**Kick-off memo: wind-up birdcage automaton clock**

We sell decorative clocks by catalogue to museum shops, gift shops and clock dealers. They keep asking for a wind-up table clock in the form of an antique ornamental birdcage, with two feathered birds that move while it runs. No song and no alarm. Plan for 1,500 a year.

What it must do:
- Run 30 hours on one winding. Owners will wind it daily.
- Keep time within 5 minutes a day. A shop must be able to correct it by at least 10 minutes a day each way without opening the case.
- Show the time to the nearest quarter of an hour from the front.
- Keep both birds moving all the time, with at least 3 mm of travel at the tail tips.

Limits:
- At most 110 mm wide, 85 mm deep and 200 mm high, and at most 700 g.
- It stands on a table or hangs by its top from a display hook of 6 mm wire. The carrying point takes a pull of 30 N.
- Winding and setting need no tools, and their controls stay out of sight on display. The winding control takes 0.66 N·m when fully wound. The setting control takes a 30 N knock from the side.
- An 8 mm rod must not pass through the cage to the birds.
- It lives in dry rooms with household dust.
- Screws and nuts are ISO metric. A repairer must be able to take out the movement without breaking a permanent joint.

We have a general metalworking and small-mechanism shop: machining, gear cutting, sheet and wire work, presses, heat treatment and finishing. Outside suppliers cover castings, mouldings in plastic and rubber, forgings, extrusions, springs, printed parts and clock sundries.

---

**What one winding has to drive**

The clock drives a time display and two birds for 30 hours. The birds are the harder load, because they must move constantly. Hands also load the works: 0.66 N·m at the winding control, 30 N sideways at the setting control and 30 N at the top.

**Where the movement lies**

The train needs plates of 64 x 44 mm. Inside a ball dial they would need a ball of over 70 mm, in a cage at most 85 mm deep, which leaves little room for birds. Standing upright in the base, they need 44 mm of height and a right-angle drive to a dial above. Laid flat, they fit a room 26.7 mm high and every arbor is already vertical. So the movement hangs flat under the cage floor, and a tube carries the hours up through a post.

The base opening is 67 x 46 mm. The barrel's teeth reach 32.8 mm from the centre and pass its edge with 0.7 mm to spare.

**Thirty hours from one barrel**

The barrel turns once in 6 hours, so 30 hours take 5 turns. A strip of 10 x 0.25 x 1000 mm fills half of the room between a 7 mm core and a 26.2 mm bore, and gives about 10 turns. At 185 N·mm its stress is 6 x 185 / (10 x 0.25²) = 1,780 MPa. Each turn takes off 16.9 N·mm, which leaves 101 N·mm after 30 hours. A closed barrel keeps the coils off the wheels beside it.

The wheels are hobbed involutes. Pinions of six leaves run unevenly in that form, so ours have 8 to 10. The ratios 60:10, 72:8, 60:9 and 60:8 turn the escape wheel 450 times an hour. Its 12 teeth give 180 beats a minute.

**One beat for clock and birds**

A cam for the birds could sit on the fourth wheel, but that turns once a minute and would need 90 lobes for 90 cycles. The pallet lever already swings 8.5° each way at that rate, so an arm on its arbor carries two pins, each in the fork of one bird's staff.

For the upper bird the pin sits 9.9 mm from the lever and 12.1 mm from the staff. After 0.1 mm of play the bird turns about asin((9.9 sin 8.5° - 0.1) / 12.1) = 6.5° each way. Its tail, 16 mm out, travels 3.6 mm; the floor bird turns about 6.2° each way, so its tail, at 19 mm, travels 4.1 mm.

These parts reverse three times a second, so the bodies are foam and the arm and forks aluminium. The forks are hard anodised against the steel pins.

**Rate and its correction**

The bronze hairspring is 0.4 x 0.06 mm with 173 mm free. Its stiffness is 110,000 x 0.4 x 0.06³ / (12 x 173) = 0.0046 N·mm per radian. With a balance of 51 g·mm² that gives 1.5 Hz.

The regulator moves its curb pins 30° each way at a radius of 6.5 mm, or 3.4 mm. That is 2% of the spring, so 1% of the rate: 14 minutes a day. Its tail comes down through a slot in the bottom cover.

**Reading a ball**

A white ABS ring of 25.8 mm turns once in 12 hours past a red pointer fixed to the post. It has a dot for each hour and a stroke for each half hour, 3.4 mm apart. Dots alone wouldn't tell which hour they stand for, so the figures I to XII are engraved below them, 2.8 mm high. They rise to the right, because the ring passes the pointer leftward. Figures and marks are to be filled with black paint, which isn't in the model yet. One turning ring needs no second arbor, as a pair of hands would. The upper bird's staff runs inside the hour tube and out through the top of the ball.

**Controls between the feet**

Feet 14 mm high leave room for a folding key and a knob. Folded, the key clears the table by 2.2 mm. Unfolded it hangs 8.4 mm below table level, so the clock is lifted to wind it. A rigid key would need taller feet or have to be stored apart.

Bare, both controls would be out of sight only from 25° or more above. From lower down the key would show between the feet, and on a hook both would show. A round brass cap of 40 mm bore therefore encloses them, and is pulled off by hand to wind or set. It clears the key by 0.7 mm and the table by 1 mm. Its wall is slit into twelve fingers, which grip a ring soldered under the bottom cover. The ring is only 0.02 mm wider than the bore, which springs each finger by 0.01 mm, so after slitting they are bent in by another 0.04 mm. Sprung by 0.05 mm, each finger presses with about 6 N, so the cap holds with 12 x 6 x 0.15 = 11 N and weighs 0.12 N.

Setting slips a friction joint on the centre arbor. A 10 N spring acts on two faces at a radius of about 1.6 mm, which gives 10 x 0.15 x 1.6 x 2 = 5 N·mm. The dial needs under 1 N·mm.

A 30 N knock at the knob's end bends the 1.96 mm arbor at the knob's mouth, 10 mm away: 300 / 0.74 = 406 MPa. The arbor is therefore C45 hardened to 48 HRC.

**Winding against the stop**

At 0.66 N·m the load runs through these pieces:
- Key stud, 3.1 mm at its relief: 113 MPa in torsion.
- Click: 660 / 5.5 = 120 N.
- Spring hook: 660 / 13 = 51 N.
- Centre pinion: 660 / 15 = 44 N, or 44 / (1.6 x 0.5 x 0.3) = 183 MPa at the root of a leaf.
- Centre wheel: 110 / 10.8 = 10.2 N, or 141 MPa at the root of a tooth.

The centre and minute pinions are staked over their wheels, which stretches their lips by 7% and 9%. Hardened C45 would split there, so both are soft C10C. The third, fourth and escape pinions have pressed wheels and are hardened C45.

**A cage that carries the clock**

Thirty-four brass wires of 1.4 mm stand at most 8 mm apart, leaving gaps of 6.6 mm or less. They are soldered into a foot frame, two bands and a washer under the cap.

Lifting load runs from the ring through an M3 stud and its nut, the washer under the cap and the wires to four M1.6 screws at 7.5 N each. Each screw sits 3.9 mm from its two nearest wires, so the load need not cross the long sides of the thin frame. The 2.4 mm ring sees about 15 x 6.1 / 1.36 = 67 MPa, if the ball takes no moment. Between ball and ring there are 14.5 mm for the hook.

**How the pieces are made**

The base has ornament on all eight sides. Sheet would need each ornament soldered on, and a die casting needs a hardened tool with slides all round for 1,500 shots a year. We investment cast it in brass, with the flanks of its leaves sloped at 44° to leave the wax die.

Plates, bands, the pallet lever and the wheels after the barrel are cut from C260 sheet, and bearing holes are reamed in jigs. Most turned brass is free-cutting C360; pieces that are riveted or staked are C260 or C10C. The cage's cap and the key cap are spun, and the wires are bent. Mainspring, hairspring, small dowel pins, screws, nuts, feathers and glass eyes are bought.

**Assembly and service**

Barrel, train and lever go between the plates, and four pillar nuts close them. The balance enters from the side, and a cup screw sets its end shake. Cannon pinion, bird staffs, bridge and hour tube follow. The floor is lowered over them and takes three screws from below. Dial and birds go on next, then the works drop into the base. Cover, key, key cap and cage come last.

For repair the birds pull off, the dial is released by a set screw, and the movement comes away from the floor on its three screws.

**Check against the brief**

- Size: met, 97 x 74 x 181 mm.
- Mass: about 630 g by estimate, over half of it in the base with its feet and cover; to be weighed.
- 30 hours: met on spring turns, 5 of 10. The balance swing at the end, estimated at 145°, is to be tested.
- 5 minutes a day: to be tested. The free balance is set to gain 7 minutes; escapement and birds should take 6 when wound and 9 after a day.
- Correction: met, 14 minutes each way.
- Quarter-hour reading: met from straight ahead with both eyes. The middle wire stands 26 mm in front of the pointer, but from 500 mm each eye looks 26 x 32 / 500 = 1.7 mm past it. A quarter moves the ring 3.4 / 2 = 1.7 mm past the pointer, and each hour has its figure. From 6° to the side the reading shifts by 7.6 x tan 6° = 0.8 mm, half a quarter; to allow more, the pointer must come forward.
- Bird travel: met, 3.6 and 4.1 mm.
- 30 N pull, 30 N knock and 0.66 N·m: to be tested. The sums above set no stress against a yield limit, give click and spring hook only as forces, and don't cover every piece in the load paths. All that must be worked out first, with the arbor hook at up to 660 / 3.6 = 183 N.
- Hook: met, 14.5 mm of room for 6 mm wire.
- 8 mm rod: open. Gaps of 6.6 mm stop it unless forced, but at mid-span, about 13 N on each wire spreads them enough. A third band must go in just under the numeral ring, where it leaves the marks in sight and raises that to about 50 N, or the buyer must be asked what push the wires have to withstand.
- No tools: met. Hidden controls: met. The key cap encloses key and knob, on a table and on a hook.
- Dust: the bottom cover shields the works, but it has openings and no seal; to be tested.
- ISO screws and removable movement: met.
- 1,500 a year: not shown. The hours for each clock, with 34 x 4 = 136 soldered wire joints, have to be worked out.

Weak spots: winding hard to the stop beds in the soft centre pinion's flanks slightly. Whether that goes on with each winding is still to be calculated; if so, the leaves need hardening, with the lip left soft. If friction rises by 1.4 times, the loss grows to an estimated 25 minutes a day and the clock needs cleaning. That breaks the 5-minute limit and is beyond the regulator, so it stays open: the cover's openings must be closed against dust, or the buyer asked to accept a cleaning interval. With the cage off, nobody should hold the dial and force the knob, because that overloads the minute pinion.

design.py (build123d, millimetres) builds the pieces and their assembly, and ends with product, the parts list, where each made piece names the folder of its shop programs. Its other words: bodies: what moves as one, the first standing still; joins: how the copies of a body hold; joints: a tree, each at 0 in the pose drawn; holds_by: the pair that keeps a setting, or hand, or load; lifted: off the floor for this move; flexible: thin and springy; stops: copies that meet at the end of a range; couples: gears, screws, belts and cables; followers: pushed along until they touch; springs: their two ends; order: each copy with the way it comes from, and how far; show: about six seconds of the product at work; set: formed after fitting; pushed: stays until it is moved on; in_place: wound, tied or threaded where it sits; posed: set so for the photo, and falls to its stop; yearly: how many are made in a year; spec: the ratings, loads, sizes and flows of such a product. Part 1 of 3:

FILE: design.py
"""Birdcage automaton clock: a 30-hour pin-lever movement turns a numeral ring and rocks two birds."""

from functools import cache
from math import acos, asin, atan2, cos, degrees, dist, hypot, pi, radians, sin, sqrt, tan

from build123d import *


# ---- Fits, on the diameter. Holes are nominal; the shaft takes the difference, unless it is a bought pin or stock wire or tube.
play = 0.06
pivot_play = 0.04  # ground pivots in reamed holes
grip = 0.02
shake = 0.15  # along an arbor, at each end
coarse = {1.6: 0.35, 2: 0.4, 2.5: 0.45, 3: 0.5, 4: 0.7}  # pitches of ISO threads

# ---- Base. Cut-corner outlines are (half width, half depth, corner cut).
foot_h = 14
foot_d = 7.5
foot_collar_d = 7.9
foot_at = (39, 25.5)
foot_thread = 2.5
foot_stud = 3.5
foot_relief = (1.9, 1)  # diameter, width
plinth = (48.5, 37, 15.5)
plinth_top = 16
plinth_slope = (46.2, 34.7, 12.7)
slope_top = 17.1
border_step_z = 17.5
border_low = (45.6, 34.1, 11.8)
border_z = 17.7
border_high = (44, 32.5, 10.8)
border_top = 22
wall = (43.5, 32, 10.5)
cornice = (45.3, 33.5, 12.1)
cornice_z = 41.5
deck_z = 43.2
ledge_low = (40.2, 28.4, 10.4)
ledge_high = (39.2, 27.4, 9.8)
ledge_z = 44.6
base_room = (41.5, 30, 12)
base_mouth = (33.5, 23, 8.5)
spray_z = 30
arch_pitch = 10.5
relief_slope = 44  # of the flanks of the leaves, so that they leave the wax die
cover = (41.1, 29.6, 12)  # it passes between the feet
cover_t = 0.8
cover_screw_at = (22, 27.3)
floor = (37, 26.2, 8)
floor_t = 1
floor_z = ledge_z + floor_t
floor_screw_at = (31.5, 19.5)
floor_bush_d = 2.4
floor_bush_bore = 1.2

# ---- Cage
bar_d = 1.4
bar_hole = 1.6
bar_pitch = 8
front_bars = 9
side_bars = 6
front_y = 31
side_x = 43
band_t = 0.8
band_out = (45.3, 33.3, 12.1)
band_in = (41, 29, 10.4)
band_tops = (67.4, 128)
cage_screw_at = (34.6, 28.1)  # a straight driver reaches these between the bars, leaning 12 degrees
dome_z = 128.2  # the bars start to bend here
knee_r = 7
dome_slope = 17
bar_end_r = 11.5
cap_r = 14.8
cap_t = 0.6
cap_z = 145.9  # under the rim
cap_sphere = 28
cap_flat_r = 4.4
cap_washer_r = 14.2
ball_d = 11.5
ball_z = 158.5
ring_r = 11.7
ring_d = 2.4
ring_bend_r = 3.6
ring_bend = 40
ring_gap = 6.4  # between its ends in the ball

# ---- Post, perch and dial
post_d = 9
post_bore = 4
post_spigot_d = 6
post_spigot = 2.6
post_top = 80.5
post_recess = 1
perch_z = 76.8
perch_d = 3.5
perch_span = 53.5
perch_spigot_d = 2.5
vine_d = 0.4
post_vine = (6.5, 2)  # pitch, turns
post_vine_top = 66.5
perch_vine = (7, 2)
vine_tie = (0.5, 2)  # the close turns that tie it off at the end of each arm
trim_t = 0.5  # pointer and leaves
pointer_z = 79.3
pointer_band = 1.2
pointer_wrap = 250  # degrees round the post
pointer_tail = 0.8
dial_z = 95.2
dial_d = 25.8
dial_h = 8.3
dial_rim_d = 23.8
dial_core_d = 21.8
dial_core_top = 98.4
dial_top = 103
dial_top_d = 13
neck_d = 7.6
neck_z = (80, 84.5)
tick_depth = 0.2
hour_figures = ["I", "II", "III", "IIII", "V", "VI", "VII", "VIII", "IX", "X", "XI", "XII"]
figure_letters = {"I": [(0, 0)], "V": [(0, 0.6), (1.2, 0.6)], "X": [(0, 1.2), (1.2, 0)]}  # strokes, as x at the top and at the foot
figure_gap = 0.8
figure_stroke = (2.5, 0.3)  # height between the centres of its ends, width
figure_depth = 0.4  # in the middle; 0.15 at the ends of the widest

# ---- Birds. A body is rows of (station, low, high, half width); a feather is (root, tip, width, roll).
staff_d = 1
sleeve = (1.8, 7.5)  # diameter, length
sleeve_entry = 4  # of the staff
sleeve_slit = (0.4, 6)  # width, depth
down = 0.6  # thickness of the feathering; feathers are smooth vanes without barbs
eye_d = 2
perched_z = 104
perched_heading = 135
perched = {
    "upright": True,
    "rows": [(0, -1.2, 1.2, 1.1), (0.4, -3, 2.8, 2.5), (1.5, -5.2, 4.8, 4.1), (3.5, -7.3, 6.6, 5.2), (6, -9, 7.9, 5.7), (8.3, -9.5, 8.7, 5.5), (10.3, -7.3, 9.4, 4.9),
             (12.2, -2.6, 10.1, 4.1), (14, 1.6, 10.8, 3.5), (15.8, 3.9, 11.2, 3.2), (17.4, 5.3, 10.6, 2.6), (18.4, 6.6, 9.6, 1.6), (18.8, 7.5, 8.8, 0.7)],
    "eye": (9.4, 2.6, 15.8),
    "beak": ((10.2, 15.6), (13.4, 15.2)),
    "mantle": [(9.6, 21), (7.6, 16.6), (8, 14), (6.6, 12), (3.6, 9), (3.2, 10.4), (0.6, 8.4), (0.2, 9.6), (-2.6, 8), (-2.9, 9), (-5.6, 7.2), (-12, 7.6), (-12, 21)],
    "feathers": [((5.5, 0, 17), (-6, 0, 11.5), 5, 0), ((-1.5, 0, 12), (-16, 0, 15), 5, 0)],
    "paired": [((3.5, 2.4, 15.6), (-8, 3.2, 10.4), 4.2, 45), ((-2, 1.6, 11.6), (-14.6, 2.6, 14.2), 4.2, 20), ((-1, 4.4, 11), (-12.6, 2.4, 12), 3.6, 65)],
}
pecking_at = (12, -10.5)
pecking_z = 47.2
pecking_heading = 215
pecking = {
    "upright": False,
    "rows": [(-11, 5.8, 7.4, 0.9), (-10, 4.6, 8.2, 2), (-7.5, 2.4, 9, 3.6), (-4, 0.6, 9.4, 4.8), (0, 0, 9.4, 5.2), (3, 0.5, 9, 4.8), (5.2, 1, 8.6, 4.1),
             (7.2, 1.2, 8, 3.6), (8.8, 1.7, 6.8, 2.6), (9.7, 2.4, 5.4, 1.6), (10, 3, 4.4, 0.7)],
    "eye": (6.6, 3.3, 5.9),
    "beak": ((8.6, 3.4), (10.4, 0.4)),
    "mantle": [(4.4, 12), (3.6, 8), (1, 6.2), (-2, 4.6), (-1.8, 5.6), (-5.2, 4), (-5, 5), (-8.6, 4), (-13, 5), (-13, 12)],
    "feathers": [((3, 0, 9.6), (-12, 0, 9.6), 4.6, 0), ((-6, 0, 9.3), (-19, 0, 9.8), 5, 0)],
    "paired": [((-6, 1.4, 8.8), (-17.6, 3.4, 8.4), 5, 20), ((1.5, 4.2, 7.6), (-15, 4.4, 7.2), 5, 60), ((-0.5, 1.8, 9.2), (-10.5, 4, 13), 4, 35)],
}

# ---- Movement. Its heights are levels above the top of the lower plate
movement_z = 19.5
plate = (32, 22, 7)
plate_t = 1
plate_gap = 15
plate_top = plate_gap + plate_t
pillar_d = 4
pillar_rivet_d = 2.4
pillar_places = [(x, y) for y in (-19, 19) for x in (-24, 13)]
spacer_places = [(-8, -18.5), (-8, 18.5), (29.3, -1)]
spacer_h = ledge_z - movement_z - plate_top
pivot_d = 0.7
arbor_d = 1.6
wheel_t = 0.8
pin_d = 0.6
pin_grip = 0.01  # for pins of m6
pin_seat_d = pin_d - pin_grip

backlash = 0.05
main_wheel, centre_pinion = (0.5, 60, -0.4), (0.5, 10, 0.4)  # barrel: a turn in 6 hours
centre_wheel, third_pinion = (0.3, 72, -0.4), (0.3, 8, 0.4)  # centre: a turn an hour
train_wheel, fourth_pinion, escape_pinion = (0.3, 60, -0.4), (0.3, 9, 0.4), (0.3, 8, 0.4)  # a wheel of 60 drives each: the escape wheel makes 450 turns an hour
minute_wheel, cannon_pinion = (0.5, 30, -0.4), (0.5, 10, 0.4)
hour_wheel, minute_pinion = (0.5, 32, -0.4), (0.5, 8, 0.4)  # dial: a turn in 12 hours
third_bearing = 70
lever_at = (22, 0)
centre_leaves = (2.2, 5)
third_leaves = (0.8, 5.6)
fourth_leaves = (4.6, 7.4)
escape_leaves = (6.9, 10.5)

# Mainspring 10 x 0.25 x 1000, in half the barrel's room: 10 turns. Fully wound it gives 185 N mm (1780 MPa), and 16.9 less each turn:
# 118 after the 4 turns of a day, 101 after the 5 of 30 hours.
barrel_levels = (2.7, 4.3, 14.6)  # underside, top of the teeth, rim
barrel_d = 28.2
barrel_bore = 26.2
barrel_floor = 0.8
barrel_lid_d = 27
barrel_core_d = 7
barrel_journal_d = 6
barrel_pivots = (5, 3)
barrel_flats = 4.1
mainspring = (10, 0.25)
mainspring_half_coils = 38
inner_eye_d = 2.7
arbor_hook_d = 1.5
arbor_hook_neck = (2, 0.3)  # diameter, length
arbor_hook_head = (2.6, 0.35)
outer_eye = (3.8, 2.7, 3)  # a keyhole: it goes over the hook's head, and its slot slides under it; diameter, width, length
hook_d = 2
hook_neck = (2.6, 0.35)
hook_head = (3.6, 0.5)  # wound hard to the stop, 46 N lift its lip: 110 MPa
hook_rivet = (2.8, 0.4)
ratchet_r = (5, 6)
ratchet_teeth = 18
click_t = 1
click_offset = (-8.5, -5.8)  # from the barrel arbor
click_pivot_d = 4
click_spring_t = 0.8
click_spring_screws = [(4, -14), (-16, -14)]  # the second stands abreast of the tip, so their play moves that by 0.2 at most
click_spring_holes = (2.1, 2.2)  # in the plate, in the spring
click_preload = 0.7  # 0.3 N
key_d = 7
key_thread = 4  # right-handed: winding tightens it on the arbor's shoulder, and turning back only unscrews it
key_stud = 5.6
key_relief = (3.1, 1.4)  # diameter, width
key_z = (2.2, 4.6)  # end of the hub, hinge of the wing
key_span = 23
key_reach = 13  # unfolded, the wing hangs down to z = -8.4, and the fingers on it pass 4 under the knob
key_t = 1
key_pin = (2.5, 18)
knob_d = 6.5
knob_z = (7.5, 13, 17.5)  # end, top of the knurl, top
knob_screw_z = 15.2
key_cap_at = (-14, 0)  # the folded key can turn inside the cap, beside the knob
key_cap = (40, foot_h - 1, 0.5)  # bore, height, thickness
key_cap_slits = (12, 0.4, 10)  # number, width, depth; the fingers between them are then bent in by 0.04
key_cap_seat = (1, 2)  # thickness, height

# Centre arbor, with the friction that slips when the time is set
centre_seats = {"knob": 2, "lower pivot": 2.2, "collar": 2.3, "journal": 2.5}
centre_hub_d = 3.8
collar_top = 1.2
friction_spring = {"wire": 0.5, "outer": 3.8, "active_coils": 4, "free_length": 8.3, "fitted_length": 6}  # 10 N; it slips at about 5 N mm

# Pin-lever escapement, 180 beats a minute. The pins span 2.5 teeth, and the lever's arbor stands where the tangents at the two locks meet,
# so both draw: 18.5 to 21 degrees on the entry pin, 17.5 to 19 on the exit pin. The lock is 0.11 at the drop and 0.29 on the banking.
escape_teeth = 12
escape_r = (6.2, 7.37, 8.3)  # root, locking corner, heel
tooth_width = 11.3
tooth_undercut = 20
escape_reach = 9.1
pallet_reach = (5.6, 31)  # radius and bearing of a pin from the lever's arbor
pallet_pin = (0.4, 2.5)  # diameter, length
lever_level = 9.3
lever_seat_d = 1.5
lever_pivot_d = 0.9
arm_seat_d = 0.8
arm_grip = 0.015
lever_swing = 8.5
lever_shank = 1.2
banking_reach = 6.5
banking_pin = (1, 8)  # soft, so that they can be bent to set the guard's clearance
guard_reach = 8.7
fork_slot = (9.35, 10.44, 1.08)  # bottom, mouth, width; on the banking the impulse pin clears its corner by 0.22
fork_horn = (0.8, 1.2, 0.45)  # inner and outer half width at the tip, length
milled_r = 0.52  # inside corners of wheel and lever
balance_reach = 12
balance_swing = 330  # that it is free to swing
balance_amplitude = 210  # fully wound, with both birds; about 145 after 30 hours
balance_lift = 1.3  # with the cup screw out it rises clear of cup, fork, curb pins and stud, and leaves sideways
impulse_r = 2
impulse_pin = (1, 2.5)
roller_r = 3.23
balance_r = (7.5, 9)
balance_level = 4
balance_t = 1
staff_points = (0.2, 13.3)
staff_tip = 0.06  # radius of the rounded points
cup_depth = 0.7
cup_bottom_r = 0.08
lower_cup_seat = 2.8
cup_bush_d = 3.2
cup_bush_top = plate_top + 1.5
# 173 of the hairspring are free: 0.0046 N mm a radian on the balance's 51 g mm2. It is pinned so that the free balance gains
# 7 minutes a day, since escapement and birds take about 6 fully wound and 9 after a day.
hairspring = (0.4, 0.06)
hairspring_level = 1.6
hairspring_end_r = 6.5
hairspring_stud_bearing = 255
taper_pin_d = 0.8
collet_d = 3.6
collet_h = 1.5
collet_slit = 0.4
curb_gap = 0.09  # one and a half thicknesses of the spring
regulator_t = 0.8
bow_gap = 0.8  # for the bowed washer that holds the regulator
bowed_washer = (6, 0.15, 0.95)  # diameter, thickness, free height
regulator_swing = 30  # 14 minutes a day each way
regulator_tail = (8, 4.7)  # reach, drop

# Motion work and the birds' linkage, above the upper plate
cannon_levels = (plate_top + 0.2, plate_top + 2.1)
minute_levels = (plate_top + 0.1, plate_top + 1.5, plate_top + 7.3)  # underside of the hub, start and end of the leaves; the wheel stays 0.45 over the barrel's pivot, shakes taken up
minute_hub_d = 3
minute_bore = 1.9
pallet_arm_level = plate_top + 1.1
drive_share = 0.45  # of the way from the lever to a bird: the lever's 8.5 degrees become 6.5
arm_level = plate_top + 2.5
arm_t = 0.8
staff_foot = plate_top + 0.1
staff_lengths = (71, 15.5)
bridge_level = plate_top + 4.5
bridge_screws = [(-1.5, -12), (-1.5, 12)]
bridge_hole = 2.1
hour_level = plate_top + 6
tube_d = 3
tube_bore = 2
tube_seat_d = tube_d + 0.05  # in the hour wheel and the dial
tube_length = 48
tube_bearing_d = 3.1
tube_bush_bore = 1.15


# ---------------------------------------------------------------- shared geometry


def polar(radius, angle, centre=(0, 0)):
    return (centre[0] + radius * cos(radians(angle)), centre[1] + radius * sin(radians(angle)))


def bearing(a, b):
    return degrees(atan2(b[1] - a[1], b[0] - a[0]))


def four(at):
    """A place and its mirror images in the other three quarters."""
    return [(sx * at[0], sy * at[1]) for sy in (-1, 1) for sx in (-1, 1)]


def octagon_points(outline):
    x, y, cut = outline
    return [(x - cut, -y), (x, cut - y), (x, y - cut), (x - cut, y), (cut - x, y), (-x, y - cut), (-x, cut - y), (cut - x, -y)]


def octagon(outline, z=0):
    return Face(Wire.make_polygon([(x, y, z) for x, y in octagon_points(outline)]))


def figure(points, plane=Plane.XY):
    """A closed outline through corners (x, y); a corner (x, y, r) is reached along an arc, clockwise if r is positive."""
    with BuildSketch(plane) as outline:
        with BuildLine():
            for a, b in zip(points, points[1:] + points[:1]):
                if len(b) == 3:
                    RadiusArc(a[:2], b[:2], b[2])
                else:
                    Line(a[:2], b)
        make_face()
    return outline.sketch


def half_section(profile, inside=None):
    """Of a turned piece: its outside as corners (radius, z) from the bottom up, closed by its inside from the top down, or by the axis."""
    return figure(profile + (inside or [(0, z) for r, z, *_ in (profile[-1], profile[0]) if r]), Plane.XZ)


def stepped(start, *steps, lead=0.1):
    """The outside of a shaft from steps of (diameter, up to), with a lead-in at each end."""
    corners = []
    for d, end in steps:
        corners += [(d / 2, start), (d / 2, end)]
        start = end
    (r0, z0), (r1, z1) = corners[0], corners[-1]
    return [(r0 - lead, z0), (r0, z0 + lead), *corners[1:-1], (r1, z1 - lead), (r1 - lead, z1)]


def limb(a, b, width):
    """A strip with round ends about a and b."""
    with BuildSketch() as strip:
        with Locations(Location(((a[0] + b[0]) / 2, (a[1] + b[1]) / 2), bearing(a, b))):
            SlotCenterToCenter(dist(a, b), width)
    return strip.sketch


def curved_slot(centre, radius, middle, swing, width):
    with BuildSketch() as slot:
        SlotArc(Edge.make_circle(radius, Plane((*centre, 0)), middle - swing, middle + swing), width)
    return slot.sketch


# ---------------------------------------------------------------- base


def laid(solid, start, end):
    """A leaf or petal, drawn along x about its middle, laid from start to end."""
    return solid.moved(Location(((start[0] + end[0]) / 2, (start[1] + end[1]) / 2), bearing(start, end)))


def blade(start, end, width):
    """A leaf of the relief, with a rib along it."""
    radius = (dist(start, end) ** 2 + width**2) / (4 * width)
    slope = tan(radians(relief_slope))
    flank = Solid.make_cone(radius + 0.1, radius - 0.6 * width, (0.6 * width + 0.1) * slope)
    left, right = (flank.moved(Pos(0, side * (radius - width / 2), -0.1 * slope)) for side in (-1, 1))
    return laid(left & right, start, end)


def petal(start, end, width):
    """A rounded petal that lies half sunk in the XY plane."""
    half = dist(start, end) / 2
    rim = Wire.make_polygon([(x * half, 0, -y * width / 2) for x, y in ((-1, 0), (-1, 0.35), (0.1, 1), (0.65, 0.9), (1, 0.35), (1, 0))])
    return laid(Solid.revolve(Face(rim), 360, Axis.X).moved(Pos(0, 0, -0.08 * width)), start, end)


def blossom(at, radius, petals, width, heart):
    """A ring of petals round a boss."""
    boss = Solid.make_sphere(1.3 * heart).moved(Location((*at, -0.35 * heart), (0, 90, 0)))
    return [boss] + [petal(polar(heart / 3, 90 + 360 * k / petals, at), polar(radius, 90 + 360 * k / petals, at), width) for k in range(petals)]


def both_sides(leaves):
    return [blade((s * a[0], a[1]), (s * b[0], b[1]), width) for a, b, width in leaves for s in (-1, 1)]


def relief(solids):
    """What stands of these solids above the wall, with a root of 0.05 in it."""
    with BuildPart() as ornament:
        add(solids)
        split(bisect_by=Plane.XY.offset(-0.05))
    return ornament.part


@cache
def spray():
    """The floral spray of the long walls."""
    leaves = [((0.6, 4.2), (5.6, 7), 2.3), ((1.9, 3.6), (5.3, 5.4), 1.7), ((1, -3.6), (3.2, -6.3), 2.3), ((2.9, -2.9), (5.8, -4.7), 2),
              ((4.2, 1.2), (9.6, 3.3), 2), ((4.4, 0.2), (9.3, 0.7), 1.8), ((4.1, -0.9), (9.2, -2), 2.2), ((4.2, -2), (7.6, -3.3), 1.4),
              ((13.8, 1.1), (18.8, 2.8), 2), ((13.9, 0.1), (18.2, 0.3), 1.4), ((14, -0.7), (19.8, -2.4), 2.3), ((18.3, 2.2), (20.2, 4.3), 1.9), ((22, 0.8), (25.6, 0.7), 0.9)]
    buds = [((23.3, 1.6), (25.5, 3.3), 1.8), ((25.2, 0.7), (27.8, 0.4), 1.8), ((23.2, -0.1), (25.5, -1.4), 1.5)]
    flowers = blossom((0, 0), 5, 8, 2.2, 1.6)
    for side in (-1, 1):
        flowers += [petal((side * a[0], a[1]), (side * b[0], b[1]), width) for a, b, width in buds]
        flowers += blossom((side * 11.7, 0.8), 2.9, 6, 1.6, 1) + blossom((side * 20.4, 0.7), 2.3, 5, 1.4, 0.8)
    return relief(flowers + both_sides(leaves))


@cache
def foliage():
    """The panel of a cut corner: a rosette between acanthus leaves."""
    leaves = [((0.7, 3.6), (2.6, 8.9), 1.8), ((1.9, 3.4), (6.3, 8.8), 2.3), ((3.4, 3.1), (6.7, 5.5), 1.8), ((2.9, 1.5), (6.8, 2.5), 1.9),
              ((2.8, 0.2), (6.7, -1.1), 1.9), ((2.3, -1), (6.6, -4.6), 2), ((3.5, -3.9), (6.6, -8.9), 2.3), ((1.3, -1.8), (3.7, -7), 1.9), ((1.2, -5.3), (2.9, -9.1), 1.7)]
    stems = [blade((0, 3.9), (0, 9.2), 1.6), blade((0, -1.4), (0, -8), 1.8)]
    return relief(blossom((0, 1.2), 3.3, 6, 1.8, 1.2) + stems + both_sides(leaves))


@cache
def border_arch():
    """One leaf of the border: two arches over a drop."""
    with BuildPart() as arches:
        for radius in (2, 3.5):
            with BuildSketch(Plane.XZ):
                Polygon((radius - 0.7, -0.1), (radius + 0.7, -0.1), (radius, 0.4), align=None)
            revolve(axis=Axis.Z, revolution_arc=180)
    return relief(arches.solids() + [blade((0, -0.3), (0, 1.4), 1)])


@cache
def border_dart(sides=(-1, 1)):
    """The shoot between two leaves of the border; at a corner it branches to one side only."""
    return relief([blade((0, 0.1), (0, 4.3), 0.9)] + [blade((side * 0.8, 1.3), (side * 2.3, 4.3), 0.9) for side in sides])


def wall_planes(low, high, z_low, z_high):
    """The eight faces between two outlines, as (plane at the middle of the lower edge, length of that edge); the front is the last."""
    below, above, planes = octagon_points(low), octagon_points(high), []
    for k in range(8):
        a, b = Vector(*below[k], z_low), Vector(*below[(k + 1) % 8], z_low)
        normal = (b - a).cross(Vector(*above[k], z_high) - a)
        planes.append((Plane((a + b) / 2, b - a, normal), (b - a).length))
    return planes


@cache
def base_ornaments(side):
    """The reliefs on one of the eight walls, in place."""
    # The rear is as the front, and the short sides have only the border
    upright, _ = wall_planes(wall, wall, border_top, cornice_z)[side]
    sloped, length = wall_planes(border_low, border_high, border_z, border_top)[side]
    count = int(length // arch_pitch)
    places = [(k - (count - 1) / 2) * arch_pitch for k in range(count)]
    darts = [x + arch_pitch / 2 for x in places[:-1]] if count > 1 else [-arch_pitch / 2, arch_pitch / 2]
    parts = [border_arch().moved(sloped.location * Pos(x, 0.35)) for x in places] + [border_dart().moved(sloped.location * Pos(x, 0.1)) for x in darts]
    if count > 1:
        parts += [border_dart((-end,)).moved(sloped.location * Pos(end * count * arch_pitch / 2, 0.1)) for end in (-1, 1)]
    if side % 2 == 0:
        parts.append(foliage().moved(upright.location * Pos(0, (cornice_z - border_top) / 2)))
    elif side % 4 == 3:
        parts.append(spray().moved(upright.location * Pos(0, spray_z - border_top)))
        parts += [border_dart(()).moved(sloped.location * Pos(end * (length / 2 - 1.1), 0.1)) for end in (-1, 1)]
    return [solid for part in parts for solid in part.solids()]


@cache
def base_outside():
    """Plinth, border, wall, cornice and ledge, solid and plain."""
    with BuildPart() as block:
        steps = [(plinth, foot_h), (plinth, plinth_top), (plinth_slope, slope_top), (plinth_slope, border_step_z), (border_low, border_z), (border_high, border_top)]
        loft([octagon(*step) for step in steps], ruled=True)
        extrude(octagon(wall, border_top), cornice_z - border_top, dir=(0, 0, 1))
        extrude(octagon(cornice, cornice_z), deck_z - cornice_z, dir=(0, 0, 1))
        loft([octagon(ledge_low, deck_z), octagon(ledge_high, ledge_z)], ruled=True)
        for z in (cornice_z, deck_z):
            shelf = block.faces().filter_by(Plane.XY).sort_by(lambda face: abs(face.center().Z - z))[0]
            fillet(shelf.inner_wires()[0].edges(), 0.5)
    return block.part


@cache
def base_hollow():
    """The room for the movement, with four bosses for the cover."""
    with BuildPart() as room:
        extrude(octagon(base_room, foot_h), cover_t, dir=(0, 0, 1))
        with BuildSketch(Plane.XY.offset(foot_h + cover_t)) as plan:
            add(octagon(base_room))
            with Locations(*four((cover_screw_at[0], base_room[1]))):
                SlotCenterToCenter(2 * (base_room[1] - cover_screw_at[1]), 4.6, rotation=90, mode=Mode.SUBTRACT)
            fillet([v for v in plan.vertices() if abs(abs(v.Y) - cover_screw_at[1]) > 0.1], 1)
        extrude(amount=cornice_z - foot_h - cover_t)
        fillet(room.edges().group_by(Axis.Z)[-1], 0.8)
        extrude(octagon(base_mouth, cornice_z), ledge_z - cornice_z, dir=(0, 0, 1))
    return room.part


# Tapped holes of the base: (places, z of the mouth, way in, thread, depth)
base_holes = [(four(foot_at), foot_h, 1, foot_thread, foot_stud + 0.7), (four(cover_screw_at), foot_h + cover_t, 1, 2, 4.2), (four(cage_screw_at), deck_z, -1, 1.6, 4), (four(floor_screw_at), ledge_z, -1, 2, 4.5)]


def tapped_hole(thread, depth):
    """From z = 0 down: the thread, and the drill's run-out and point."""
    pitch = coarse[thread]
    core, floor_at = (thread - pitch) / 2, -depth - 1.6 * pitch
    with BuildPart() as hole:
        revolve(half_section([(0, floor_at - 0.6 * core), (core, floor_at), (core, -depth), (thread / 2, -depth), (thread / 2, 0)]), Axis.Z)
    return hole.part


def make_base():
    with BuildPart() as base:
        add(base_outside())
        add(base_hollow(), mode=Mode.SUBTRACT)
        for places, z, way, thread, depth in base_holes:
            with Locations(*[Location((*at, z), (180 * (way > 0), 0, 0)) for at in places]):
                add(tapped_hole(thread, depth), mode=Mode.SUBTRACT)
        add([solid for side in range(8) for solid in base_ornaments(side)], clean=False)
    return base.part


foot_profile = [(foot_d / 2 - 0.4, 0), (foot_d / 2, 0.4), (foot_d / 2, 8), (foot_collar_d / 2, 8.3), (foot_collar_d / 2, 8.9), (3.3, 9.3), (3.3, 11.5, -1.6),
                (2.9, 11.7), (2.9, 12.7), (3.5, 13.4), (3.5, foot_h), (foot_relief[0] / 2, foot_h),
                *stepped(foot_h, (foot_relief[0], foot_h + foot_relief[1]), (foot_thread, foot_h + foot_stud), lead=0.25)[2:]]


def make_foot():
    with BuildPart() as foot:
        revolve(half_section(foot_profile), Axis.Z)
    return foot.part


def make_bottom_cover():
    """It comes off over the knob once the key is unscrewed; the ends of its slot stop the regulator"""
    with BuildPart() as lid:
        with BuildSketch() as plan:
            add(octagon(cover))
            fillet(plan.vertices(), 1)
            with Locations(*four(cover_screw_at)):
                Circle(2.4 / 2, mode=Mode.SUBTRACT)
            with Locations(barrel_at):
                Circle(key_d / 2 + 0.5, mode=Mode.SUBTRACT)
            Circle(knob_d / 2 + 0.5, mode=Mode.SUBTRACT)
            add(curved_slot(balance_at, regulator_tail[0] - regulator_t / 2, 0, regulator_swing - 3, 3), mode=Mode.SUBTRACT)
        extrude(amount=cover_t)
    return lid.part


def make_floor_plate():
    with BuildPart() as sheet:
        with BuildSketch() as plan:
            add(octagon(floor))
            fillet(plan.vertices(), 0.5)
            with Locations(*four(floor_screw_at)):
                Circle(2.4 / 2, mode=Mode.SUBTRACT)
            Circle(post_spigot_d / 2, mode=Mode.SUBTRACT)
            with Locations(pecking_at):
                Circle(floor_bush_d / 2, mode=Mode.SUBTRACT)
        extrude(amount=floor_t)
    return sheet.part


floor_bush_profile = stepped(-floor_t - 0.8, (floor_bush_d - play, 0), (3.4, 0.8))


def make_floor_bush():
    """The loose upper guide of the floor bird's staff."""
    with BuildPart() as bush:
        revolve(half_section(floor_bush_profile), Axis.Z)
        Hole(floor_bush_bore / 2)
    return bush.part


# ---------------------------------------------------------------- cage

front_xs = [(k - (front_bars - 1) / 2) * bar_pitch for k in range(front_bars)]
side_ys = [(k - (side_bars - 1) / 2) * bar_pitch for k in range(side_bars)]
corner_bar_at = ((front_xs[-1] + side_x) / 2, (front_y + side_ys[-1]) / 2)
# Nine shapes of bar, by their place in one quarter, from the middle of the front round to the middle of the side.
bar_kinds = dict(zip("ABCDEFGHJ", [(x, front_y) for x in front_xs if x >= 0] + [corner_bar_at] + [(side_x, y) for y in side_ys[::-1] if y > 0]))
bar_places = {kind: list(dict.fromkeys(four(at))) for kind, at in bar_kinds.items()}
all_bars = [at for places in bar_places.values() for at in places]
bar_rim_z = cap_z - bar_d / 2 / cos(radians(dome_slope))  # centre line under the cap's rim
bar_upright = dome_z - deck_z
bar_tail = (cap_r - bar_end_r) / cos(radians(dome_slope))


def bar_bends(kind):
    """The knee and the sweep that lead a bar from the upper band to the cap's rim, each as (degrees, radius)."""
    inward = polar(1, 270 - dome_slope)
    gap = (cap_r - hypot(*bar_kinds[kind]) + knee_r, bar_rim_z - dome_z)
    radius = (knee_r**2 - gap[0] ** 2 - gap[1] ** 2) / (2 * (gap[0] * inward[0] + gap[1] * inward[1] + knee_r))
    knee = bearing((gap[0] + radius * inward[0], gap[1] + radius * inward[1]), (0, 0))
    return [(knee, knee_r), (90 - dome_slope - knee, radius)]


def make_bar(kind):
    """Stands on its origin and leans over toward -x."""
    (knee, _), (bow, radius) = bar_bends(kind)
    shoulder = polar(knee_r, knee, (-knee_r, bar_upright))
    with BuildPart() as bar:
        with BuildLine(Plane.XZ):
            Line((0, 0), (0, bar_upright))
            JernArc((0, bar_upright), (0, 1), knee_r, knee)
            JernArc(shoulder, polar(1, 90 + knee), radius, bow)
            PolarLine(polar(radius, knee + bow, polar(-radius, knee, shoulder)), bar_tail, 180 - dome_slope)
        with BuildSketch():
            Circle(bar_d / 2)
        sweep()
    return bar.part


def bar_locations(kind):
    return [Location((*at, deck_z), (0, 0, bearing((0, 0), at))) for at in bar_places[kind]]


def band_plan(inside):
    with BuildSketch() as plan:
        add(octagon(band_out))
        add(octagon(inside), mode=Mode.SUBTRACT)
        fillet(plan.vertices(), 0.5)
        with Locations(*all_bars):
            Circle(bar_hole / 2, mode=Mode.SUBTRACT)
    return plan.sketch


def make_band():
    with BuildPart() as band:
        extrude(band_plan(band_in), band_t)
    return band.part


def make_foot_frame():
    """A band that is wider at the corners, for the screws."""
    with BuildPart() as frame:
        extrude(band_plan((*band_in[:2], band_in[2] + 0.6)), band_t)
        with Locations(*four(cage_screw_at)):
            Hole(1.8 / 2)
    return frame.part


cap_depth = sqrt(cap_sphere**2 - cap_flat_r**2) - sqrt(cap_sphere**2 - cap_r**2)
finial_z = cap_z + cap_depth + cap_t
cap_hole = 3.2


def make_cap():
    """Mouth up, as it is spun; z = 0 is the inside of its crown."""
    rim = polar(cap_t, degrees(asin(cap_r / cap_sphere)) - 90, (cap_r, cap_depth))
    with BuildPart() as cap:
        revolve(half_section([(cap_hole / 2, -cap_t), (cap_flat_r, -cap_t), (*rim, -cap_sphere - cap_t)], [(cap_r, cap_depth), (cap_flat_r, 0, cap_sphere), (cap_hole / 2, 0)]), Axis.Z)
    return cap.part


cap_washer_z = cap_z + cap_depth - cap_t  # under its crown, which lies against the cap's
washer_rim_z = bar_rim_z - (bar_d / 2 + cap_t) / cos(radians(dome_slope)) + (cap_r - cap_washer_r) * tan(radians(dome_slope))
washer_rim = (cap_washer_r, cap_washer_z - washer_rim_z)
washer_inside = [(cap_hole / 2, 0), (4, 0), polar(-4, dome_slope, washer_rim), washer_rim]


def make_cap_washer():
    """Its brim carries the ends of the bars under the cap; mouth up"""
    slopes = [0, 0, bearing(*washer_inside[1:3]), dome_slope, dome_slope]
    outside = [polar(cap_t / cos(radians((b - a) / 2)), (a + b) / 2 - 90, corner) for corner, a, b in zip(washer_inside, slopes, slopes[1:])]
    with BuildPart() as washer:
        revolve(half_section(outside, washer_inside[::-1]), Axis.Z)
    return washer.part


collar_r = 3.3
collar_z = -sqrt((ball_d / 2) ** 2 - collar_r**2)
finial_seat = finial_z - ball_z
finial_stud = 6.4  # M3
finial_profile = [(1.2, finial_seat - finial_stud), (1.5, finial_seat - finial_stud + 0.3), (1.5, finial_seat), (cap_flat_r, finial_seat), (cap_flat_r, finial_seat + 0.6), (3.7, finial_seat + 0.8),
                  (2.9, finial_seat + 1.6, 0.9), (2.9, collar_z - 1.1), (collar_r, collar_z - 0.7), (collar_r, collar_z), (ball_d / 2, 0, -ball_d / 2), (0, ball_d / 2, -ball_d / 2)]
ring_hole = ring_d + 0.1


def make_finial():
    """About the centre of its ball."""
    with BuildPart() as finial:
        revolve(half_section(finial_profile), Axis.Z)
        with Locations(Location((0, 0, 0), (0, 90, 0))):
            Hole(ring_hole / 2)
    return finial.part


ring_pivot = (ring_r - ring_bend_r) * sin(radians(ring_bend)) - ring_gap / 2
ring_top = ring_bend_r + (ring_r - ring_bend_r) * cos(radians(ring_bend)) + ring_r


ring_opened = 37  # degrees of the bow, each side, that stay straight until the ends are closed into the ball


def ring_path(opened=0):
    """Half the centre line of the carrying ring, in the XZ plane."""
    bow = 180 - ring_bend - opened
    bow_end = polar(ring_r, 90 - bow, (0, ring_top - ring_r))
    joint = polar(ring_r * radians(opened), -bow, bow_end)
    with BuildLine(Plane.XZ) as path:
        JernArc((0, ring_top), (1, 0), ring_r, -bow)
        if opened:
            Line(bow_end, joint)
        JernArc(joint, polar(1, -bow), ring_bend_r, -ring_bend)
        PolarLine(polar(ring_bend_r, 90 - bow - ring_bend, polar(-ring_bend_r, 90 - bow, joint)), ring_pivot, -bow - ring_bend)
    return Wire(path.edges())


def make_carrying_ring(opened=0):
    """About the line of its two ends."""
    with BuildPart() as ring:
        with BuildSketch(Plane((0, 0, ring_top), z_dir=(1, 0, 0))):
            Circle(ring_d / 2)
        sweep(path=ring_path(opened))
        mirror(about=Plane.YZ)
    return ring.part


# ---------------------------------------------------------------- post, perch and dial

post_h = post_top - floor_z
post_profile = stepped(-post_spigot, (post_spigot_d - play, 0), (post_d, post_h), lead=0.15)
post_recess_d = neck_d + 0.4


def make_post():
    """Its spigot ends just over the hour wheel and keeps that down."""
    with BuildPart() as post:
        revolve(half_section(post_profile), Axis.Z)
        with Locations((0, 0, post_h)):
            CounterBoreHole(post_bore / 2, post_recess_d / 2, post_recess)
        with Locations(Location((0, 0, perch_z - floor_z), (0, 90, 0))):
            Hole(perch_spigot_d / 2)
    return post.part


guide_bush_profile = stepped(-3, (post_bore + grip, 0))


def make_guide_bush():
    """The upper bearing of the hour tube."""
    with BuildPart() as bush:
        revolve(half_section(guide_bush_profile), Axis.Z)
        Hole(tube_bearing_d / 2)
    return bush.part


perch_length = (perch_span - post_d) / 2
perch_profile = stepped(-2.2, (perch_spigot_d - play, 0), (perch_d, perch_length))[:-2] + [(perch_d / 2, perch_length - 1), (perch_d / 2 - 1, perch_length, -1)]


def make_perch_arm():
    with BuildPart() as arm:
        revolve(half_section(perch_profile), Axis.Z)
    return arm.part


pointer_r = post_d / 2 + 0.03
# The right half of the star, from its tip down
pointer_star = [(0.3, 5.2), (2.9, pointer_band / 2, -6), (2.9, -pointer_band / 2), (2.1, -1), (2.7, -2), (0.35, -3.6, -2.6)]


def make_pointer():
    """A star on a band that is curled round the post."""
    with BuildPart() as star:
        with BuildSketch(Plane.XY.offset(-4)):
            Circle(pointer_r + trim_t)
            Circle(pointer_r, mode=Mode.SUBTRACT)
        extrude(amount=10)
        extrude(figure([(0, pointer_star[0][1]), *pointer_star, (0, pointer_star[-1][1])], Plane.XZ), post_d, dir=(0, -1, 0), mode=Mode.INTERSECT)
        with BuildSketch(Plane.XY.offset(-pointer_band / 2)):
            end = pointer_wrap / 2 - 90
            tips = [polar(r, end) for r in (pointer_r, pointer_r + trim_t)]
            add(figure([(0, -pointer_r), (*tips[0], -pointer_r), polar(pointer_tail, end + 90, tips[0]), polar(pointer_tail, end + 90, tips[1]), tips[1], (0, -pointer_r - trim_t, pointer_r + trim_t)]))
        extrude(amount=pointer_band, dir=(0, 0, 1))
        mirror(about=Plane.YZ)
    return star.part


def vine_radius(on_d):
    return (on_d + vine_d) / 2 - 0.02  # pulled tight


def make_vine(on_d, *coils):
    """Wound up from the +x side of what it lies on, in stretches of (pitch, turns)."""
    rises = [pitch / 18 for pitch, turns in coils for _ in range(18 * turns)]
    with BuildPart() as vine:
        with BuildLine():
            coil = Spline([(*polar(vine_radius(on_d), 20 * k), sum(rises[:k])) for k in range(len(rises) + 1)])
        with BuildSketch(Plane(coil @ 0, z_dir=coil % 0)):
            Circle(vine_d / 2)
        sweep(is_frenet=True)
    return vine.part


leaf_half = [(-0.9, 0.5), (0.5, 0.5), (3.2, 3.1, 2.3), (5.2, 2.3, 4), (5.3, 1.8), (7.8, 0.2, 6)]
leaf_veins = [((1, 0), (6.6, 0))] + [((x, side * 0.5), (x + run, side * (0.5 + run))) for x, run in ((1.7, 1.7), (3.7, 1.1)) for side in (-1, 1)]


def make_leaf():
    """Its stalk lies on the origin and it points along x."""
    with BuildPart() as leaf:
        with BuildSketch():
            add(figure([(leaf_half[0][0], 0), *leaf_half, (leaf_half[-1][0], 0)]))
            mirror(about=Plane.XZ)
        extrude(amount=trim_t, dir=(0, 0, 1))
        with BuildSketch(Plane.XY.offset(trim_t)):
            add([limb(a, b, 0.2) for a, b in leaf_veins])
        extrude(amount=-0.25, mode=Mode.SUBTRACT)
    return leaf.part


post_vine_at = Location((0, 0, post_vine_top - post_vine[0] * post_vine[1]))
perch_vines_at = [Location(Plane((7, 0, perch_z), (0, 0, -1), (1, 0, 0))), Location(Plane((-9, 0, perch_z), (0, 0, 1), (-1, 0, 0)))]


def on_vine(vine_at, on_d, pitch, turns, pointing, along=0):
    """The place of a leaf that lies on a vine, so many turns from its start; pointing: degrees from the way round; along: how far up the leaf they touch."""
    angle = 360 * turns
    spot = Plane((*polar(vine_radius(on_d) + vine_d / 2, angle), pitch * turns), (*polar(1, angle + 90), 0), (*polar(1, angle), 0))
    return vine_at * Location(spot) * Rot(0, 0, pointing) * Pos(-along, 0)


leaves_at = [on_vine(post_vine_at, post_d, post_vine[0], 1.86, -55), on_vine(post_vine_at, post_d, post_vine[0], 1.33, -5),
             on_vine(perch_vines_at[0], perch_d, perch_vine[0], 0.7, -25, 2), on_vine(perch_vines_at[0], perch_d, perch_vine[0], 1.56, 100),
             on_vine(perch_vines_at[1], perch_d, perch_vine[0], 0.25, -10, 2), on_vine(perch_vines_at[1], perch_d, perch_vine[0], 1.98, -105)]

dial_low = dial_z - dial_h / 2
dial_seat_r = dial_core_d / 2 - 0.1  # room for the moulded ring and its glue
dial_lid_seat = (20, 1.5)  # diameter, depth
dial_cup_profile = [(neck_d / 2 - 0.2, neck_z[0]), (neck_d / 2, neck_z[0] + 0.2), (neck_d / 2, neck_z[1]), (dial_core_d / 2 + 0.4, dial_low - 0.3), (dial_core_d / 2 + 0.4, dial_low),
                    (dial_seat_r, dial_low), (dial_seat_r, dial_core_top)]
dial_cup_inside = [(dial_lid_seat[0] / 2, dial_core_top), (dial_lid_seat[0] / 2, 92), (4.5, 87.5)]
dial_screw_z = 82.6  # M2, at the rear
dial_screw_place = Location((0, neck_d / 2, dial_screw_z), (-90, 0, 0))


def make_dial_cup():
    """The neck and lower half of the dial; it slides on the hour tube, and a set screw holds it at the hour."""
    with BuildPart() as cup:
        revolve(half_section(dial_cup_profile, dial_cup_inside + [(0, dial_cup_inside[-1][1]), (0, neck_z[0])]), Axis.Z)
        with Locations((0, 0, neck_z[0])):
            Hole(tube_seat_d / 2)
        with Locations(dial_screw_place):
            Hole(2 / 2, neck_d / 2)
    return cup.part


dial_cone_profile = [(dial_lid_seat[0] / 2 + grip, dial_core_top - dial_lid_seat[1]), (dial_lid_seat[0] / 2 + grip, dial_core_top), (dial_seat_r, dial_core_top),
                     (dial_seat_r, dial_core_top + 0.3), (dial_top_d / 2, dial_top)]
dial_cone_hole = 4.5


def make_dial_cone():
    with BuildPart() as cone:
        revolve(half_section(dial_cone_profile), Axis.Z)
        with Locations((0, 0, dial_top)):
            Hole(dial_cone_hole / 2)
    return cone.part


dial_crown = (dial_d - dial_rim_d) / 2
dial_arc = (dial_h**2 / 4 + dial_crown**2) / (2 * dial_crown)
dial_draft = dial_h / 2 * tan(radians(0.6))


def hour_figure(numeral):
    """The strokes of a Roman figure, about its middle."""
    strokes, x = [], 0
    for letter in numeral:
        strokes += [(x + top, x + foot) for top, foot in figure_letters[letter]]
        x = max(max(stroke) for stroke in strokes) + figure_gap
    middle, half = (x - figure_gap) / 2, figure_stroke[0] / 2
    return [limb((top - middle, half), (foot - middle, -half), figure_stroke[1]) for top, foot in strokes]


def make_numeral_ring():
    """A dot and a figure for each hour and a stroke for each half hour; a stroke stands at the pointer."""
    centre = (dial_d / 2 - dial_arc, 0)
    with BuildPart() as ring:
        inside = [(dial_core_d / 2 + dial_draft, dial_h / 2), (dial_core_d / 2, 0), (dial_core_d / 2 + dial_draft, -dial_h / 2)]
        revolve(half_section([(dial_rim_d / 2, -dial_h / 2), (dial_rim_d / 2, dial_h / 2, -dial_arc)], inside), Axis.Z)
        deep, proud = dial_arc - tick_depth, dial_arc + tick_depth
        stroke = figure([polar(deep, 5, centre), (*polar(deep, 25, centre), -deep), polar(proud, 25, centre), (*polar(proud, 5, centre), proud)], Plane.XZ)
        with PolarLocations(0, 12):
            add(Solid.extrude(stroke.face().moved(Pos(0, -0.3)), (0, 0.6, 0)), mode=Mode.SUBTRACT)
        dot_r, dot_z = polar(dial_arc + 0.7 - tick_depth, 15, centre)
        with Locations((0, 0, dot_z)), PolarLocations(dot_r, 12, 15):
            Sphere(0.7, mode=Mode.SUBTRACT)
        figure_r, figure_z = polar(dial_arc - figure_depth, -15, centre)
        for k, numeral in enumerate(hour_figures):
            way = 15 + 30 * k
            with BuildSketch(Plane((*polar(figure_r, way), figure_z), (*polar(1, way + 90), 0), (*polar(cos(radians(15)), way), -sin(radians(15))))):
                add(hour_figure(numeral))
            extrude(amount=1, mode=Mode.SUBTRACT)
    return ring.part


# ---------------------------------------------------------------- birds


def bird_form(bird, grown=0):
    """The smooth body, head toward +x, belly on z = 0; grown by the thickness of its feathering."""
    rows, sections = bird["rows"], []
    middle, half = (rows[0][0] + rows[-1][0]) / 2, (rows[-1][0] - rows[0][0]) / 2
    for station, low, high, width in rows:
        station += grown * (station - middle) / half
        plane = Plane(((low + high) / 2, 0, station)) if bird["upright"] else Plane((station, 0, (low + high) / 2), (0, 0, 1), (1, 0, 0))
        sections.append(Wire([Edge.make_ellipse((high - low) / 2 + grown, width + grown, plane)]))
    return Solid.make_loft(sections)


def eye_places(bird):
    x, y, z = bird["eye"]
    return [(x, side * y, z) for side in (-1, 1)]


def make_bird_body(bird, sleeve_depth=0):
    root, tip = (Vector(x, 0, z) for x, z in bird["beak"])
    with BuildPart() as body:
        add(bird_form(bird))
        add(Solid.make_cone(1.2, 0.25, (tip - root).length, Plane(root, z_dir=tip - root)))
        with Locations(*eye_places(bird)):
            Sphere(eye_d / 2, mode=Mode.SUBTRACT)
        if sleeve_depth:
            Cylinder(sleeve[0] / 2, 2 * sleeve_depth, mode=Mode.SUBTRACT)
    return body.part


staff_seat_d = staff_d - grip
sleeve_profile = stepped(0, sleeve)
sleeve_reamed = sleeve_entry - 0.25
sleeve_drill = (0.9, sleeve_reamed + 0.9)  # diameter, depth of its point


def make_bird_sleeve():
    """Its closed end is glued in a bird. Its slit end pushes on the staff, and pulls off with about 2 N to free dial and movement."""
    d, point = sleeve_drill
    bore = [(0, sleeve[1]), (0, point), (d / 2, point - 0.3 * d), (d / 2, sleeve_reamed), (staff_seat_d / 2, sleeve_reamed), (staff_seat_d / 2, 0)]
    with BuildPart() as pipe:
        revolve(half_section(sleeve_profile, bore), Axis.Z)
        Box(2 * sleeve[0], sleeve_slit[0], 2 * sleeve_slit[1], mode=Mode.SUBTRACT)
    return pipe.part


def make_mantle(bird):
    """Small feathers laid over neck, back and flanks."""
    with BuildPart() as mantle:
        add(bird_form(bird, down))
        extrude(figure(bird["mantle"], Plane.XZ), 10, both=True, mode=Mode.INTERSECT)
        add(bird_form(bird), mode=Mode.SUBTRACT)
    return mantle.part


def feather(root, tip, width, roll):
    run = Vector(tip) - Vector(root)
    across = Vector(0, 0, 1).cross(run).normalized().rotate(Axis((0, 0, 0), run), roll)
    vane = ((0, 0.2), (0.12, 0.6), (0.35, 0.95), (0.6, 1), (0.8, 0.75), (0.94, 0.38), (1, 0.12))
    return Solid.make_loft([Wire([Edge.make_ellipse(full * width / 2, full * 0.7, Plane(Vector(root) + run * along, across, run))]) for along, full in vane])


def make_plumes(bird):
    """The long feathers of back, wings and tail, glued into one tuft."""
    left_and_right = [((a[0], side * a[1], a[2]), (b[0], side * b[1], b[2]), width, side * roll) for a, b, width, roll in bird["paired"] for side in (-1, 1)]
    with BuildPart() as plumes:
        for quill in bird["feathers"] + left_and_right:
            add(feather(*quill), clean=False)
        add(bird_form(bird, down), mode=Mode.SUBTRACT, clean=False)
    return plumes.part


def make_eye():
    with BuildPart() as eye:
        Sphere(eye_d / 2)
    return eye.part


# ---------------------------------------------------------------- movement: plan


def centres(wheel, pinion):
    return wheel[0] * (wheel[1] + pinion[1]) / 2


def meeting(a, reach_a, b, reach_b):
    """The place at these distances from a and b, on the right of the way from a to b."""
    apart = dist(a, b)
    return polar(reach_a, bearing(a, b) - degrees(acos((reach_a**2 + apart**2 - reach_b**2) / (2 * reach_a * apart))), a)


barrel_at = (-centres(main_wheel, centre_pinion), 0)
third_at = polar(centres(centre_wheel, third_pinion), third_bearing)
escape_at = (lever_at[0], escape_reach)
fourth_at = meeting(third_at, centres(train_wheel, fourth_pinion), escape_at, centres(train_wheel, escape_pinion))
balance_at = (lever_at[0], -balance_reach)
minute_at = (-centres(minute_wheel, cannon_pinion), 0)
click_at = (barrel_at[0] + click_offset[0], click_offset[1])
stud_flat = 0.23  # from the middle of the stud's hole to the flat of its pin
hairspring_stud_at = polar(hairspring_end_r + hairspring[1] / 2 + stud_flat, hairspring_stud_bearing, balance_at)
banking_offset = banking_reach * tan(radians(lever_swing)) + (lever_shank + banking_pin[0]) / 2 / cos(radians(lever_swing))
banking_places = [(lever_at[0] + side * banking_offset, -banking_reach) for side in (-1, 1)]
train_places = [third_at, fourth_at, escape_at]
stud_d = 2  # pressed into the plates
hairspring_stud_d = (1.6, 2.2)  # spigot, body

# Holes of the plates: (places, diameter)
lower_reamed = [(train_places + [lever_at], pivot_d), ([(0, 0)], centre_seats["lower pivot"]), ([barrel_at], barrel_pivots[0]), (pillar_places, 2.55),
                ([click_at], pillar_rivet_d), (click_spring_screws, click_spring_holes[0]), ([balance_at], lower_cup_seat), ([hairspring_stud_at], hairspring_stud_d[0])]
upper_reamed = [(train_places, pivot_d), (banking_places, banking_pin[0] - pin_grip), ([lever_at], lever_pivot_d), ([(0, 0)], centre_seats["journal"]), ([barrel_at], barrel_pivots[1]),
                (pillar_places + bridge_screws, pillar_rivet_d), ([minute_at], 1.5), ([pecking_at], stud_d), ([balance_at], cup_bush_d)]


def tip_radius(gear):
    module, count, shift = gear
    return module * (count / 2 + shift + (0.85 if shift > 0 else 1))  # pinions are turned down, for a land on their leaves

@cache
def teeth(gear):
    """The outline of an involute gear of 20 degrees, with a tooth on +x."""
    module, count, shift = gear
    pitch = module * count / 2
    base, root, tip = pitch * cos(radians(20)), pitch + module * (shift - 1.25), tip_radius(gear)

    def involute(r):
        return sqrt(max((r / base) ** 2 - 1, 0)) - acos(min(base / r, 1))

    def half(r):
        return degrees((pi / 2 + 2 * shift * tan(radians(20)) - backlash / module) / count + involute(pitch) - involute(r))

    low, edges = max(base, root), []
    for at in (360 * k / count for k in range(count)):
        for side in (-1, 1):
            edges.append(Edge.make_three_point_arc(*[polar(r, at + side * half(r)) for r in (low, (low + tip) / 2, tip)]))
            if low > root:
                edges.append(Edge.make_line(polar(root, at + side * half(low)), polar(low, at + side * half(low))))
        edges.append(Edge.make_line(polar(tip, at - half(tip)), polar(tip, at + half(tip))))
        edges.append(Edge.make_line(polar(root, at + half(low)), polar(root, at + 360 / count - half(low))))
    return Face(Wire(edges))


def crossings(hub_r, rim_r, spokes, width=1.2):
    """The windows of a wheel."""
    with BuildSketch() as windows:
        Circle(rim_r)
        Circle(hub_r, mode=Mode.SUBTRACT)
        with PolarLocations(rim_r / 2 + 0.5, spokes):
            Rectangle(rim_r + 1, width, mode=Mode.SUBTRACT)
        fillet(windows.vertices(), 0.4)
    return windows.sketch


def spiral(radii, thickness, tail):
    """A strip of half circles that cross the x axis at these radii, anticlockwise from +x, and then run on for tail degrees."""
    sides = []
    for off in (-thickness / 2, thickness / 2):
        edges = []
        for k, (a, b) in enumerate(zip(radii, radii[1:])):
            way = (-1) ** k
            edges.append(Edge.make_three_point_arc((way * (a + off), 0), (way * (a - b) / 2, way * ((a + b) / 2 + off)), (-way * (b + off), 0)))
        turn = 180 * (len(radii) - 1)
        edges.append(Edge.make_three_point_arc(*[polar(radii[-1] + off, turn + part * tail) for part in (0, 0.5, 1)]))
        sides.append(edges)
    ends = [Edge.make_line(sides[0][k] @ t, sides[1][k] @ t) for k, t in ((0, 0), (-1, 1))]
    return Face(Wire(sides[0] + sides[1] + ends))


# ---------------------------------------------------------------- movement: frame


def plate_plan(holes):
    with BuildSketch() as plan:
        add(octagon(plate))
        fillet(plan.vertices(), 3)
        for places, d in holes:
            with Locations(*places):
                Circle(d / 2, mode=Mode.SUBTRACT)
    return plan.sketch


def make_lower_plate():
    """With notches through which a driver reaches the mounting screws, and a window for the curb pins."""
    with BuildPart() as lower:
        with BuildSketch():
            add(plate_plan(lower_reamed))
            for x, y in spacer_places:
                add(limb((x, y), (x, 2 * y) if abs(y) > abs(x) else (2 * x, y), 5), mode=Mode.SUBTRACT)
            add(curved_slot(balance_at, hairspring_end_r, 180, regulator_swing + 5, 2.2), mode=Mode.SUBTRACT)
            add(limb((-16, 12), (-4, 9), 5), mode=Mode.SUBTRACT)
            add(limb((12, 12), (19, 15), 4), mode=Mode.SUBTRACT)
        extrude(amount=plate_t)
    return lower.part


def make_upper_plate():
    """With windows on the barrel and on the pallet pins."""
    with BuildPart() as upper:
        with BuildSketch():
            add(plate_plan(upper_reamed + [(spacer_places, 2.4)]))
            add([limb((-23, side * 9), (-13, side * 11), 5) for side in (-1, 1)], mode=Mode.SUBTRACT)
            with Locations(*[(lever_at[0] + x, y + 0.8) for x, y in pallet_pins]):
                Circle(1.5, mode=Mode.SUBTRACT)
        extrude(amount=plate_t)
    return upper.part


rivet_head = (3.2, 0.45)


def pillar_profile(riveted=True):
    """An M2.5 stud below; the spigot above is riveted over the upper plate."""
    d = pillar_rivet_d - 0.04
    end = [(d, plate_top), (rivet_head[0], plate_top + rivet_head[1])] if riveted else [(d, plate_top + rivet_head[1] * (rivet_head[0] / d) ** 2)]
    return stepped(-3.8, (2.5, 0), (pillar_d, plate_gap), *end)


def make_pillar(riveted=True):
    with BuildPart() as pillar:
        revolve(half_section(pillar_profile(riveted)), Axis.Z)
    return pillar.part


spacer_profile = stepped(0, (4, spacer_h - 0.8), (6.5, spacer_h))
spacer_thread = 4


def make_mounting_spacer():
    """Its flange is soldered under the floor, in a jig that centres the movement on the post."""
    with BuildPart() as spacer:
        revolve(half_section(spacer_profile), Axis.Z)
        add(tapped_hole(2, spacer_thread), rotation=(180, 0, 0), mode=Mode.SUBTRACT)
    return spacer.part


# ---------------------------------------------------------------- movement: mainspring and winding

barrel_room = (barrel_levels[0] + barrel_floor, barrel_levels[2] - barrel_floor)
hook_level = sum(barrel_room) / 2
barrel_inside = [(barrel_lid_d / 2, barrel_levels[2]), (barrel_lid_d / 2, barrel_room[1]), (barrel_bore / 2, barrel_room[1]), (barrel_bore / 2, barrel_room[0]), (barrel_journal_d / 2, barrel_room[0])]
inner_hook_bearing = -40
outer_hook_bearing = -180 * mainspring_half_coils - 15
arbor_hook_profile = stepped(-2.5, (arbor_hook_d + grip, 0), arbor_hook_neck, (arbor_hook_head[0], arbor_hook_neck[1] + arbor_hook_head[1]), lead=0.05)
hook_seat_r = sqrt(barrel_bore**2 - hook_neck[0] ** 2) / 2  # where the hook's shoulder meets the wall


def radial(angle, radius, level):
    """A place whose z points outward."""
    return Location(Plane((*polar(radius, angle), level), (0, 0, 1), (*polar(1, angle), 0)))


def make_barrel():
    """The main wheel and the drum for the spring, in one."""
    with BuildPart() as barrel:
        with BuildSketch(Plane.XY.offset(barrel_levels[0])):
            add(teeth(main_wheel))
            Circle(barrel_d / 2 - 0.5, mode=Mode.SUBTRACT)
        extrude(amount=barrel_levels[1] - barrel_levels[0])
        revolve(half_section([(barrel_journal_d / 2, barrel_levels[0]), (barrel_d / 2, barrel_levels[0]), (barrel_d / 2, barrel_levels[2])], barrel_inside), Axis.Z)
        with Locations(radial(outer_hook_bearing, barrel_d / 2, hook_level)):
            Hole(hook_d / 2, 2)
    return barrel.part


barrel_lid_profile = stepped(0, (barrel_lid_d + 2 * grip, barrel_floor))


def make_barrel_lid():
    with BuildPart() as lid:
        revolve(half_section(barrel_lid_profile), Axis.Z)
        Hole(barrel_journal_d / 2)
    return lid.part


ratchet_level = -plate_t - shake - click_t
clip_levels = (ratchet_level - 0.8, ratchet_level - 0.05)  # the groove for DIN 6799 size 4
clip_groove_d = 4
key_level = clip_levels[0] - 1
barrel_arbor_profile = stepped(key_level - key_stud, (key_thread, key_level - key_relief[1]), (key_relief[0], key_level), (barrel_pivots[0] - play, clip_levels[0]), (clip_groove_d - 0.04, clip_levels[1]),
                               (barrel_pivots[0] - play, shake), (barrel_journal_d - play, barrel_room[0] + 0.05), (barrel_core_d, barrel_room[1] - 0.05),
                               (barrel_journal_d - play, plate_gap - shake), (barrel_pivots[1] - play, plate_top), lead=0.2)


def make_barrel_arbor():
    """A stud for the key, two flats and a clip for the ratchet, and a cross hole for the spring's hook."""
    with BuildPart() as arbor:
        revolve(half_section(barrel_arbor_profile), Axis.Z)
        with BuildSketch(Plane.XY.offset(key_level)):
            with Locations(*[(0, side * (barrel_flats / 2 - 0.02 + 1)) for side in (-1, 1)]):
                Rectangle(6, 2)
        extrude(amount=ratchet_level + click_t - key_level, mode=Mode.SUBTRACT)
        with Locations(radial(inner_hook_bearing, 0, hook_level)):
            Hole(arbor_hook_d / 2)
    return arbor.part


def make_arbor_hook():
    """The coils that wrap it keep it in, and the spring's inner eye on."""
    with BuildPart() as hook:
        revolve(half_section(arbor_hook_profile), Axis.Z)
    return hook.part


def hook_profile(riveted=True):
    d, outside = hook_d - 0.04, hook_seat_r - barrel_d / 2
    start = [outside - hook_rivet[1], (hook_rivet[0], outside)] if riveted else [outside - hook_rivet[1] * (hook_rivet[0] / d) ** 2]
    return stepped(*start, (d, 0), hook_neck, (hook_head[0], hook_neck[1] + hook_head[1]))


def make_spring_hook(riveted=True):
    """A shoulder rivet through the barrel's wall; its head is wider than the slot of the spring's outer eye."""
    with BuildPart() as hook:
        revolve(half_section(hook_profile(riveted)), Axis.Z)
    return hook.part


def make_mainspring():
    """Half wound, with an eye at each end. It runs outward clockwise, so the arbor winds it, and it pulls the barrel, anticlockwise."""
    (width, t), (eye, slot, length) = mainspring, outer_eye
    inner, outer = (barrel_core_d + t) / 2, (barrel_bore - t) / 2
    first, last, count = inner + 0.9, outer - 0.8, mainspring_half_coils - 3
    radii = [inner, inner] + [first + (last - first) * k / count for k in range(count + 1)] + [outer]
    slot_end = outer_hook_bearing + degrees((slot - hook_neck[0]) / 2 / outer)
    with BuildPart() as spring:
        extrude(spiral(radii, t, 36).mirror(Plane.XZ).moved(Pos(0, 0, hook_level - width / 2)), width, dir=(0, 0, 1))
        with Locations(radial(inner_hook_bearing - degrees((inner_eye_d - arbor_hook_neck[0]) / 2 / inner), inner - 0.1, hook_level)):
            Cylinder(inner_eye_d / 2, 0.7, mode=Mode.SUBTRACT)
        for along, d in ((0, slot), (length / 2, slot), (length, eye)):
            with Locations(radial(slot_end + degrees(along / outer), outer, hook_level)):
                Cylinder(d / 2, 0.7, mode=Mode.SUBTRACT)
    return spring.part
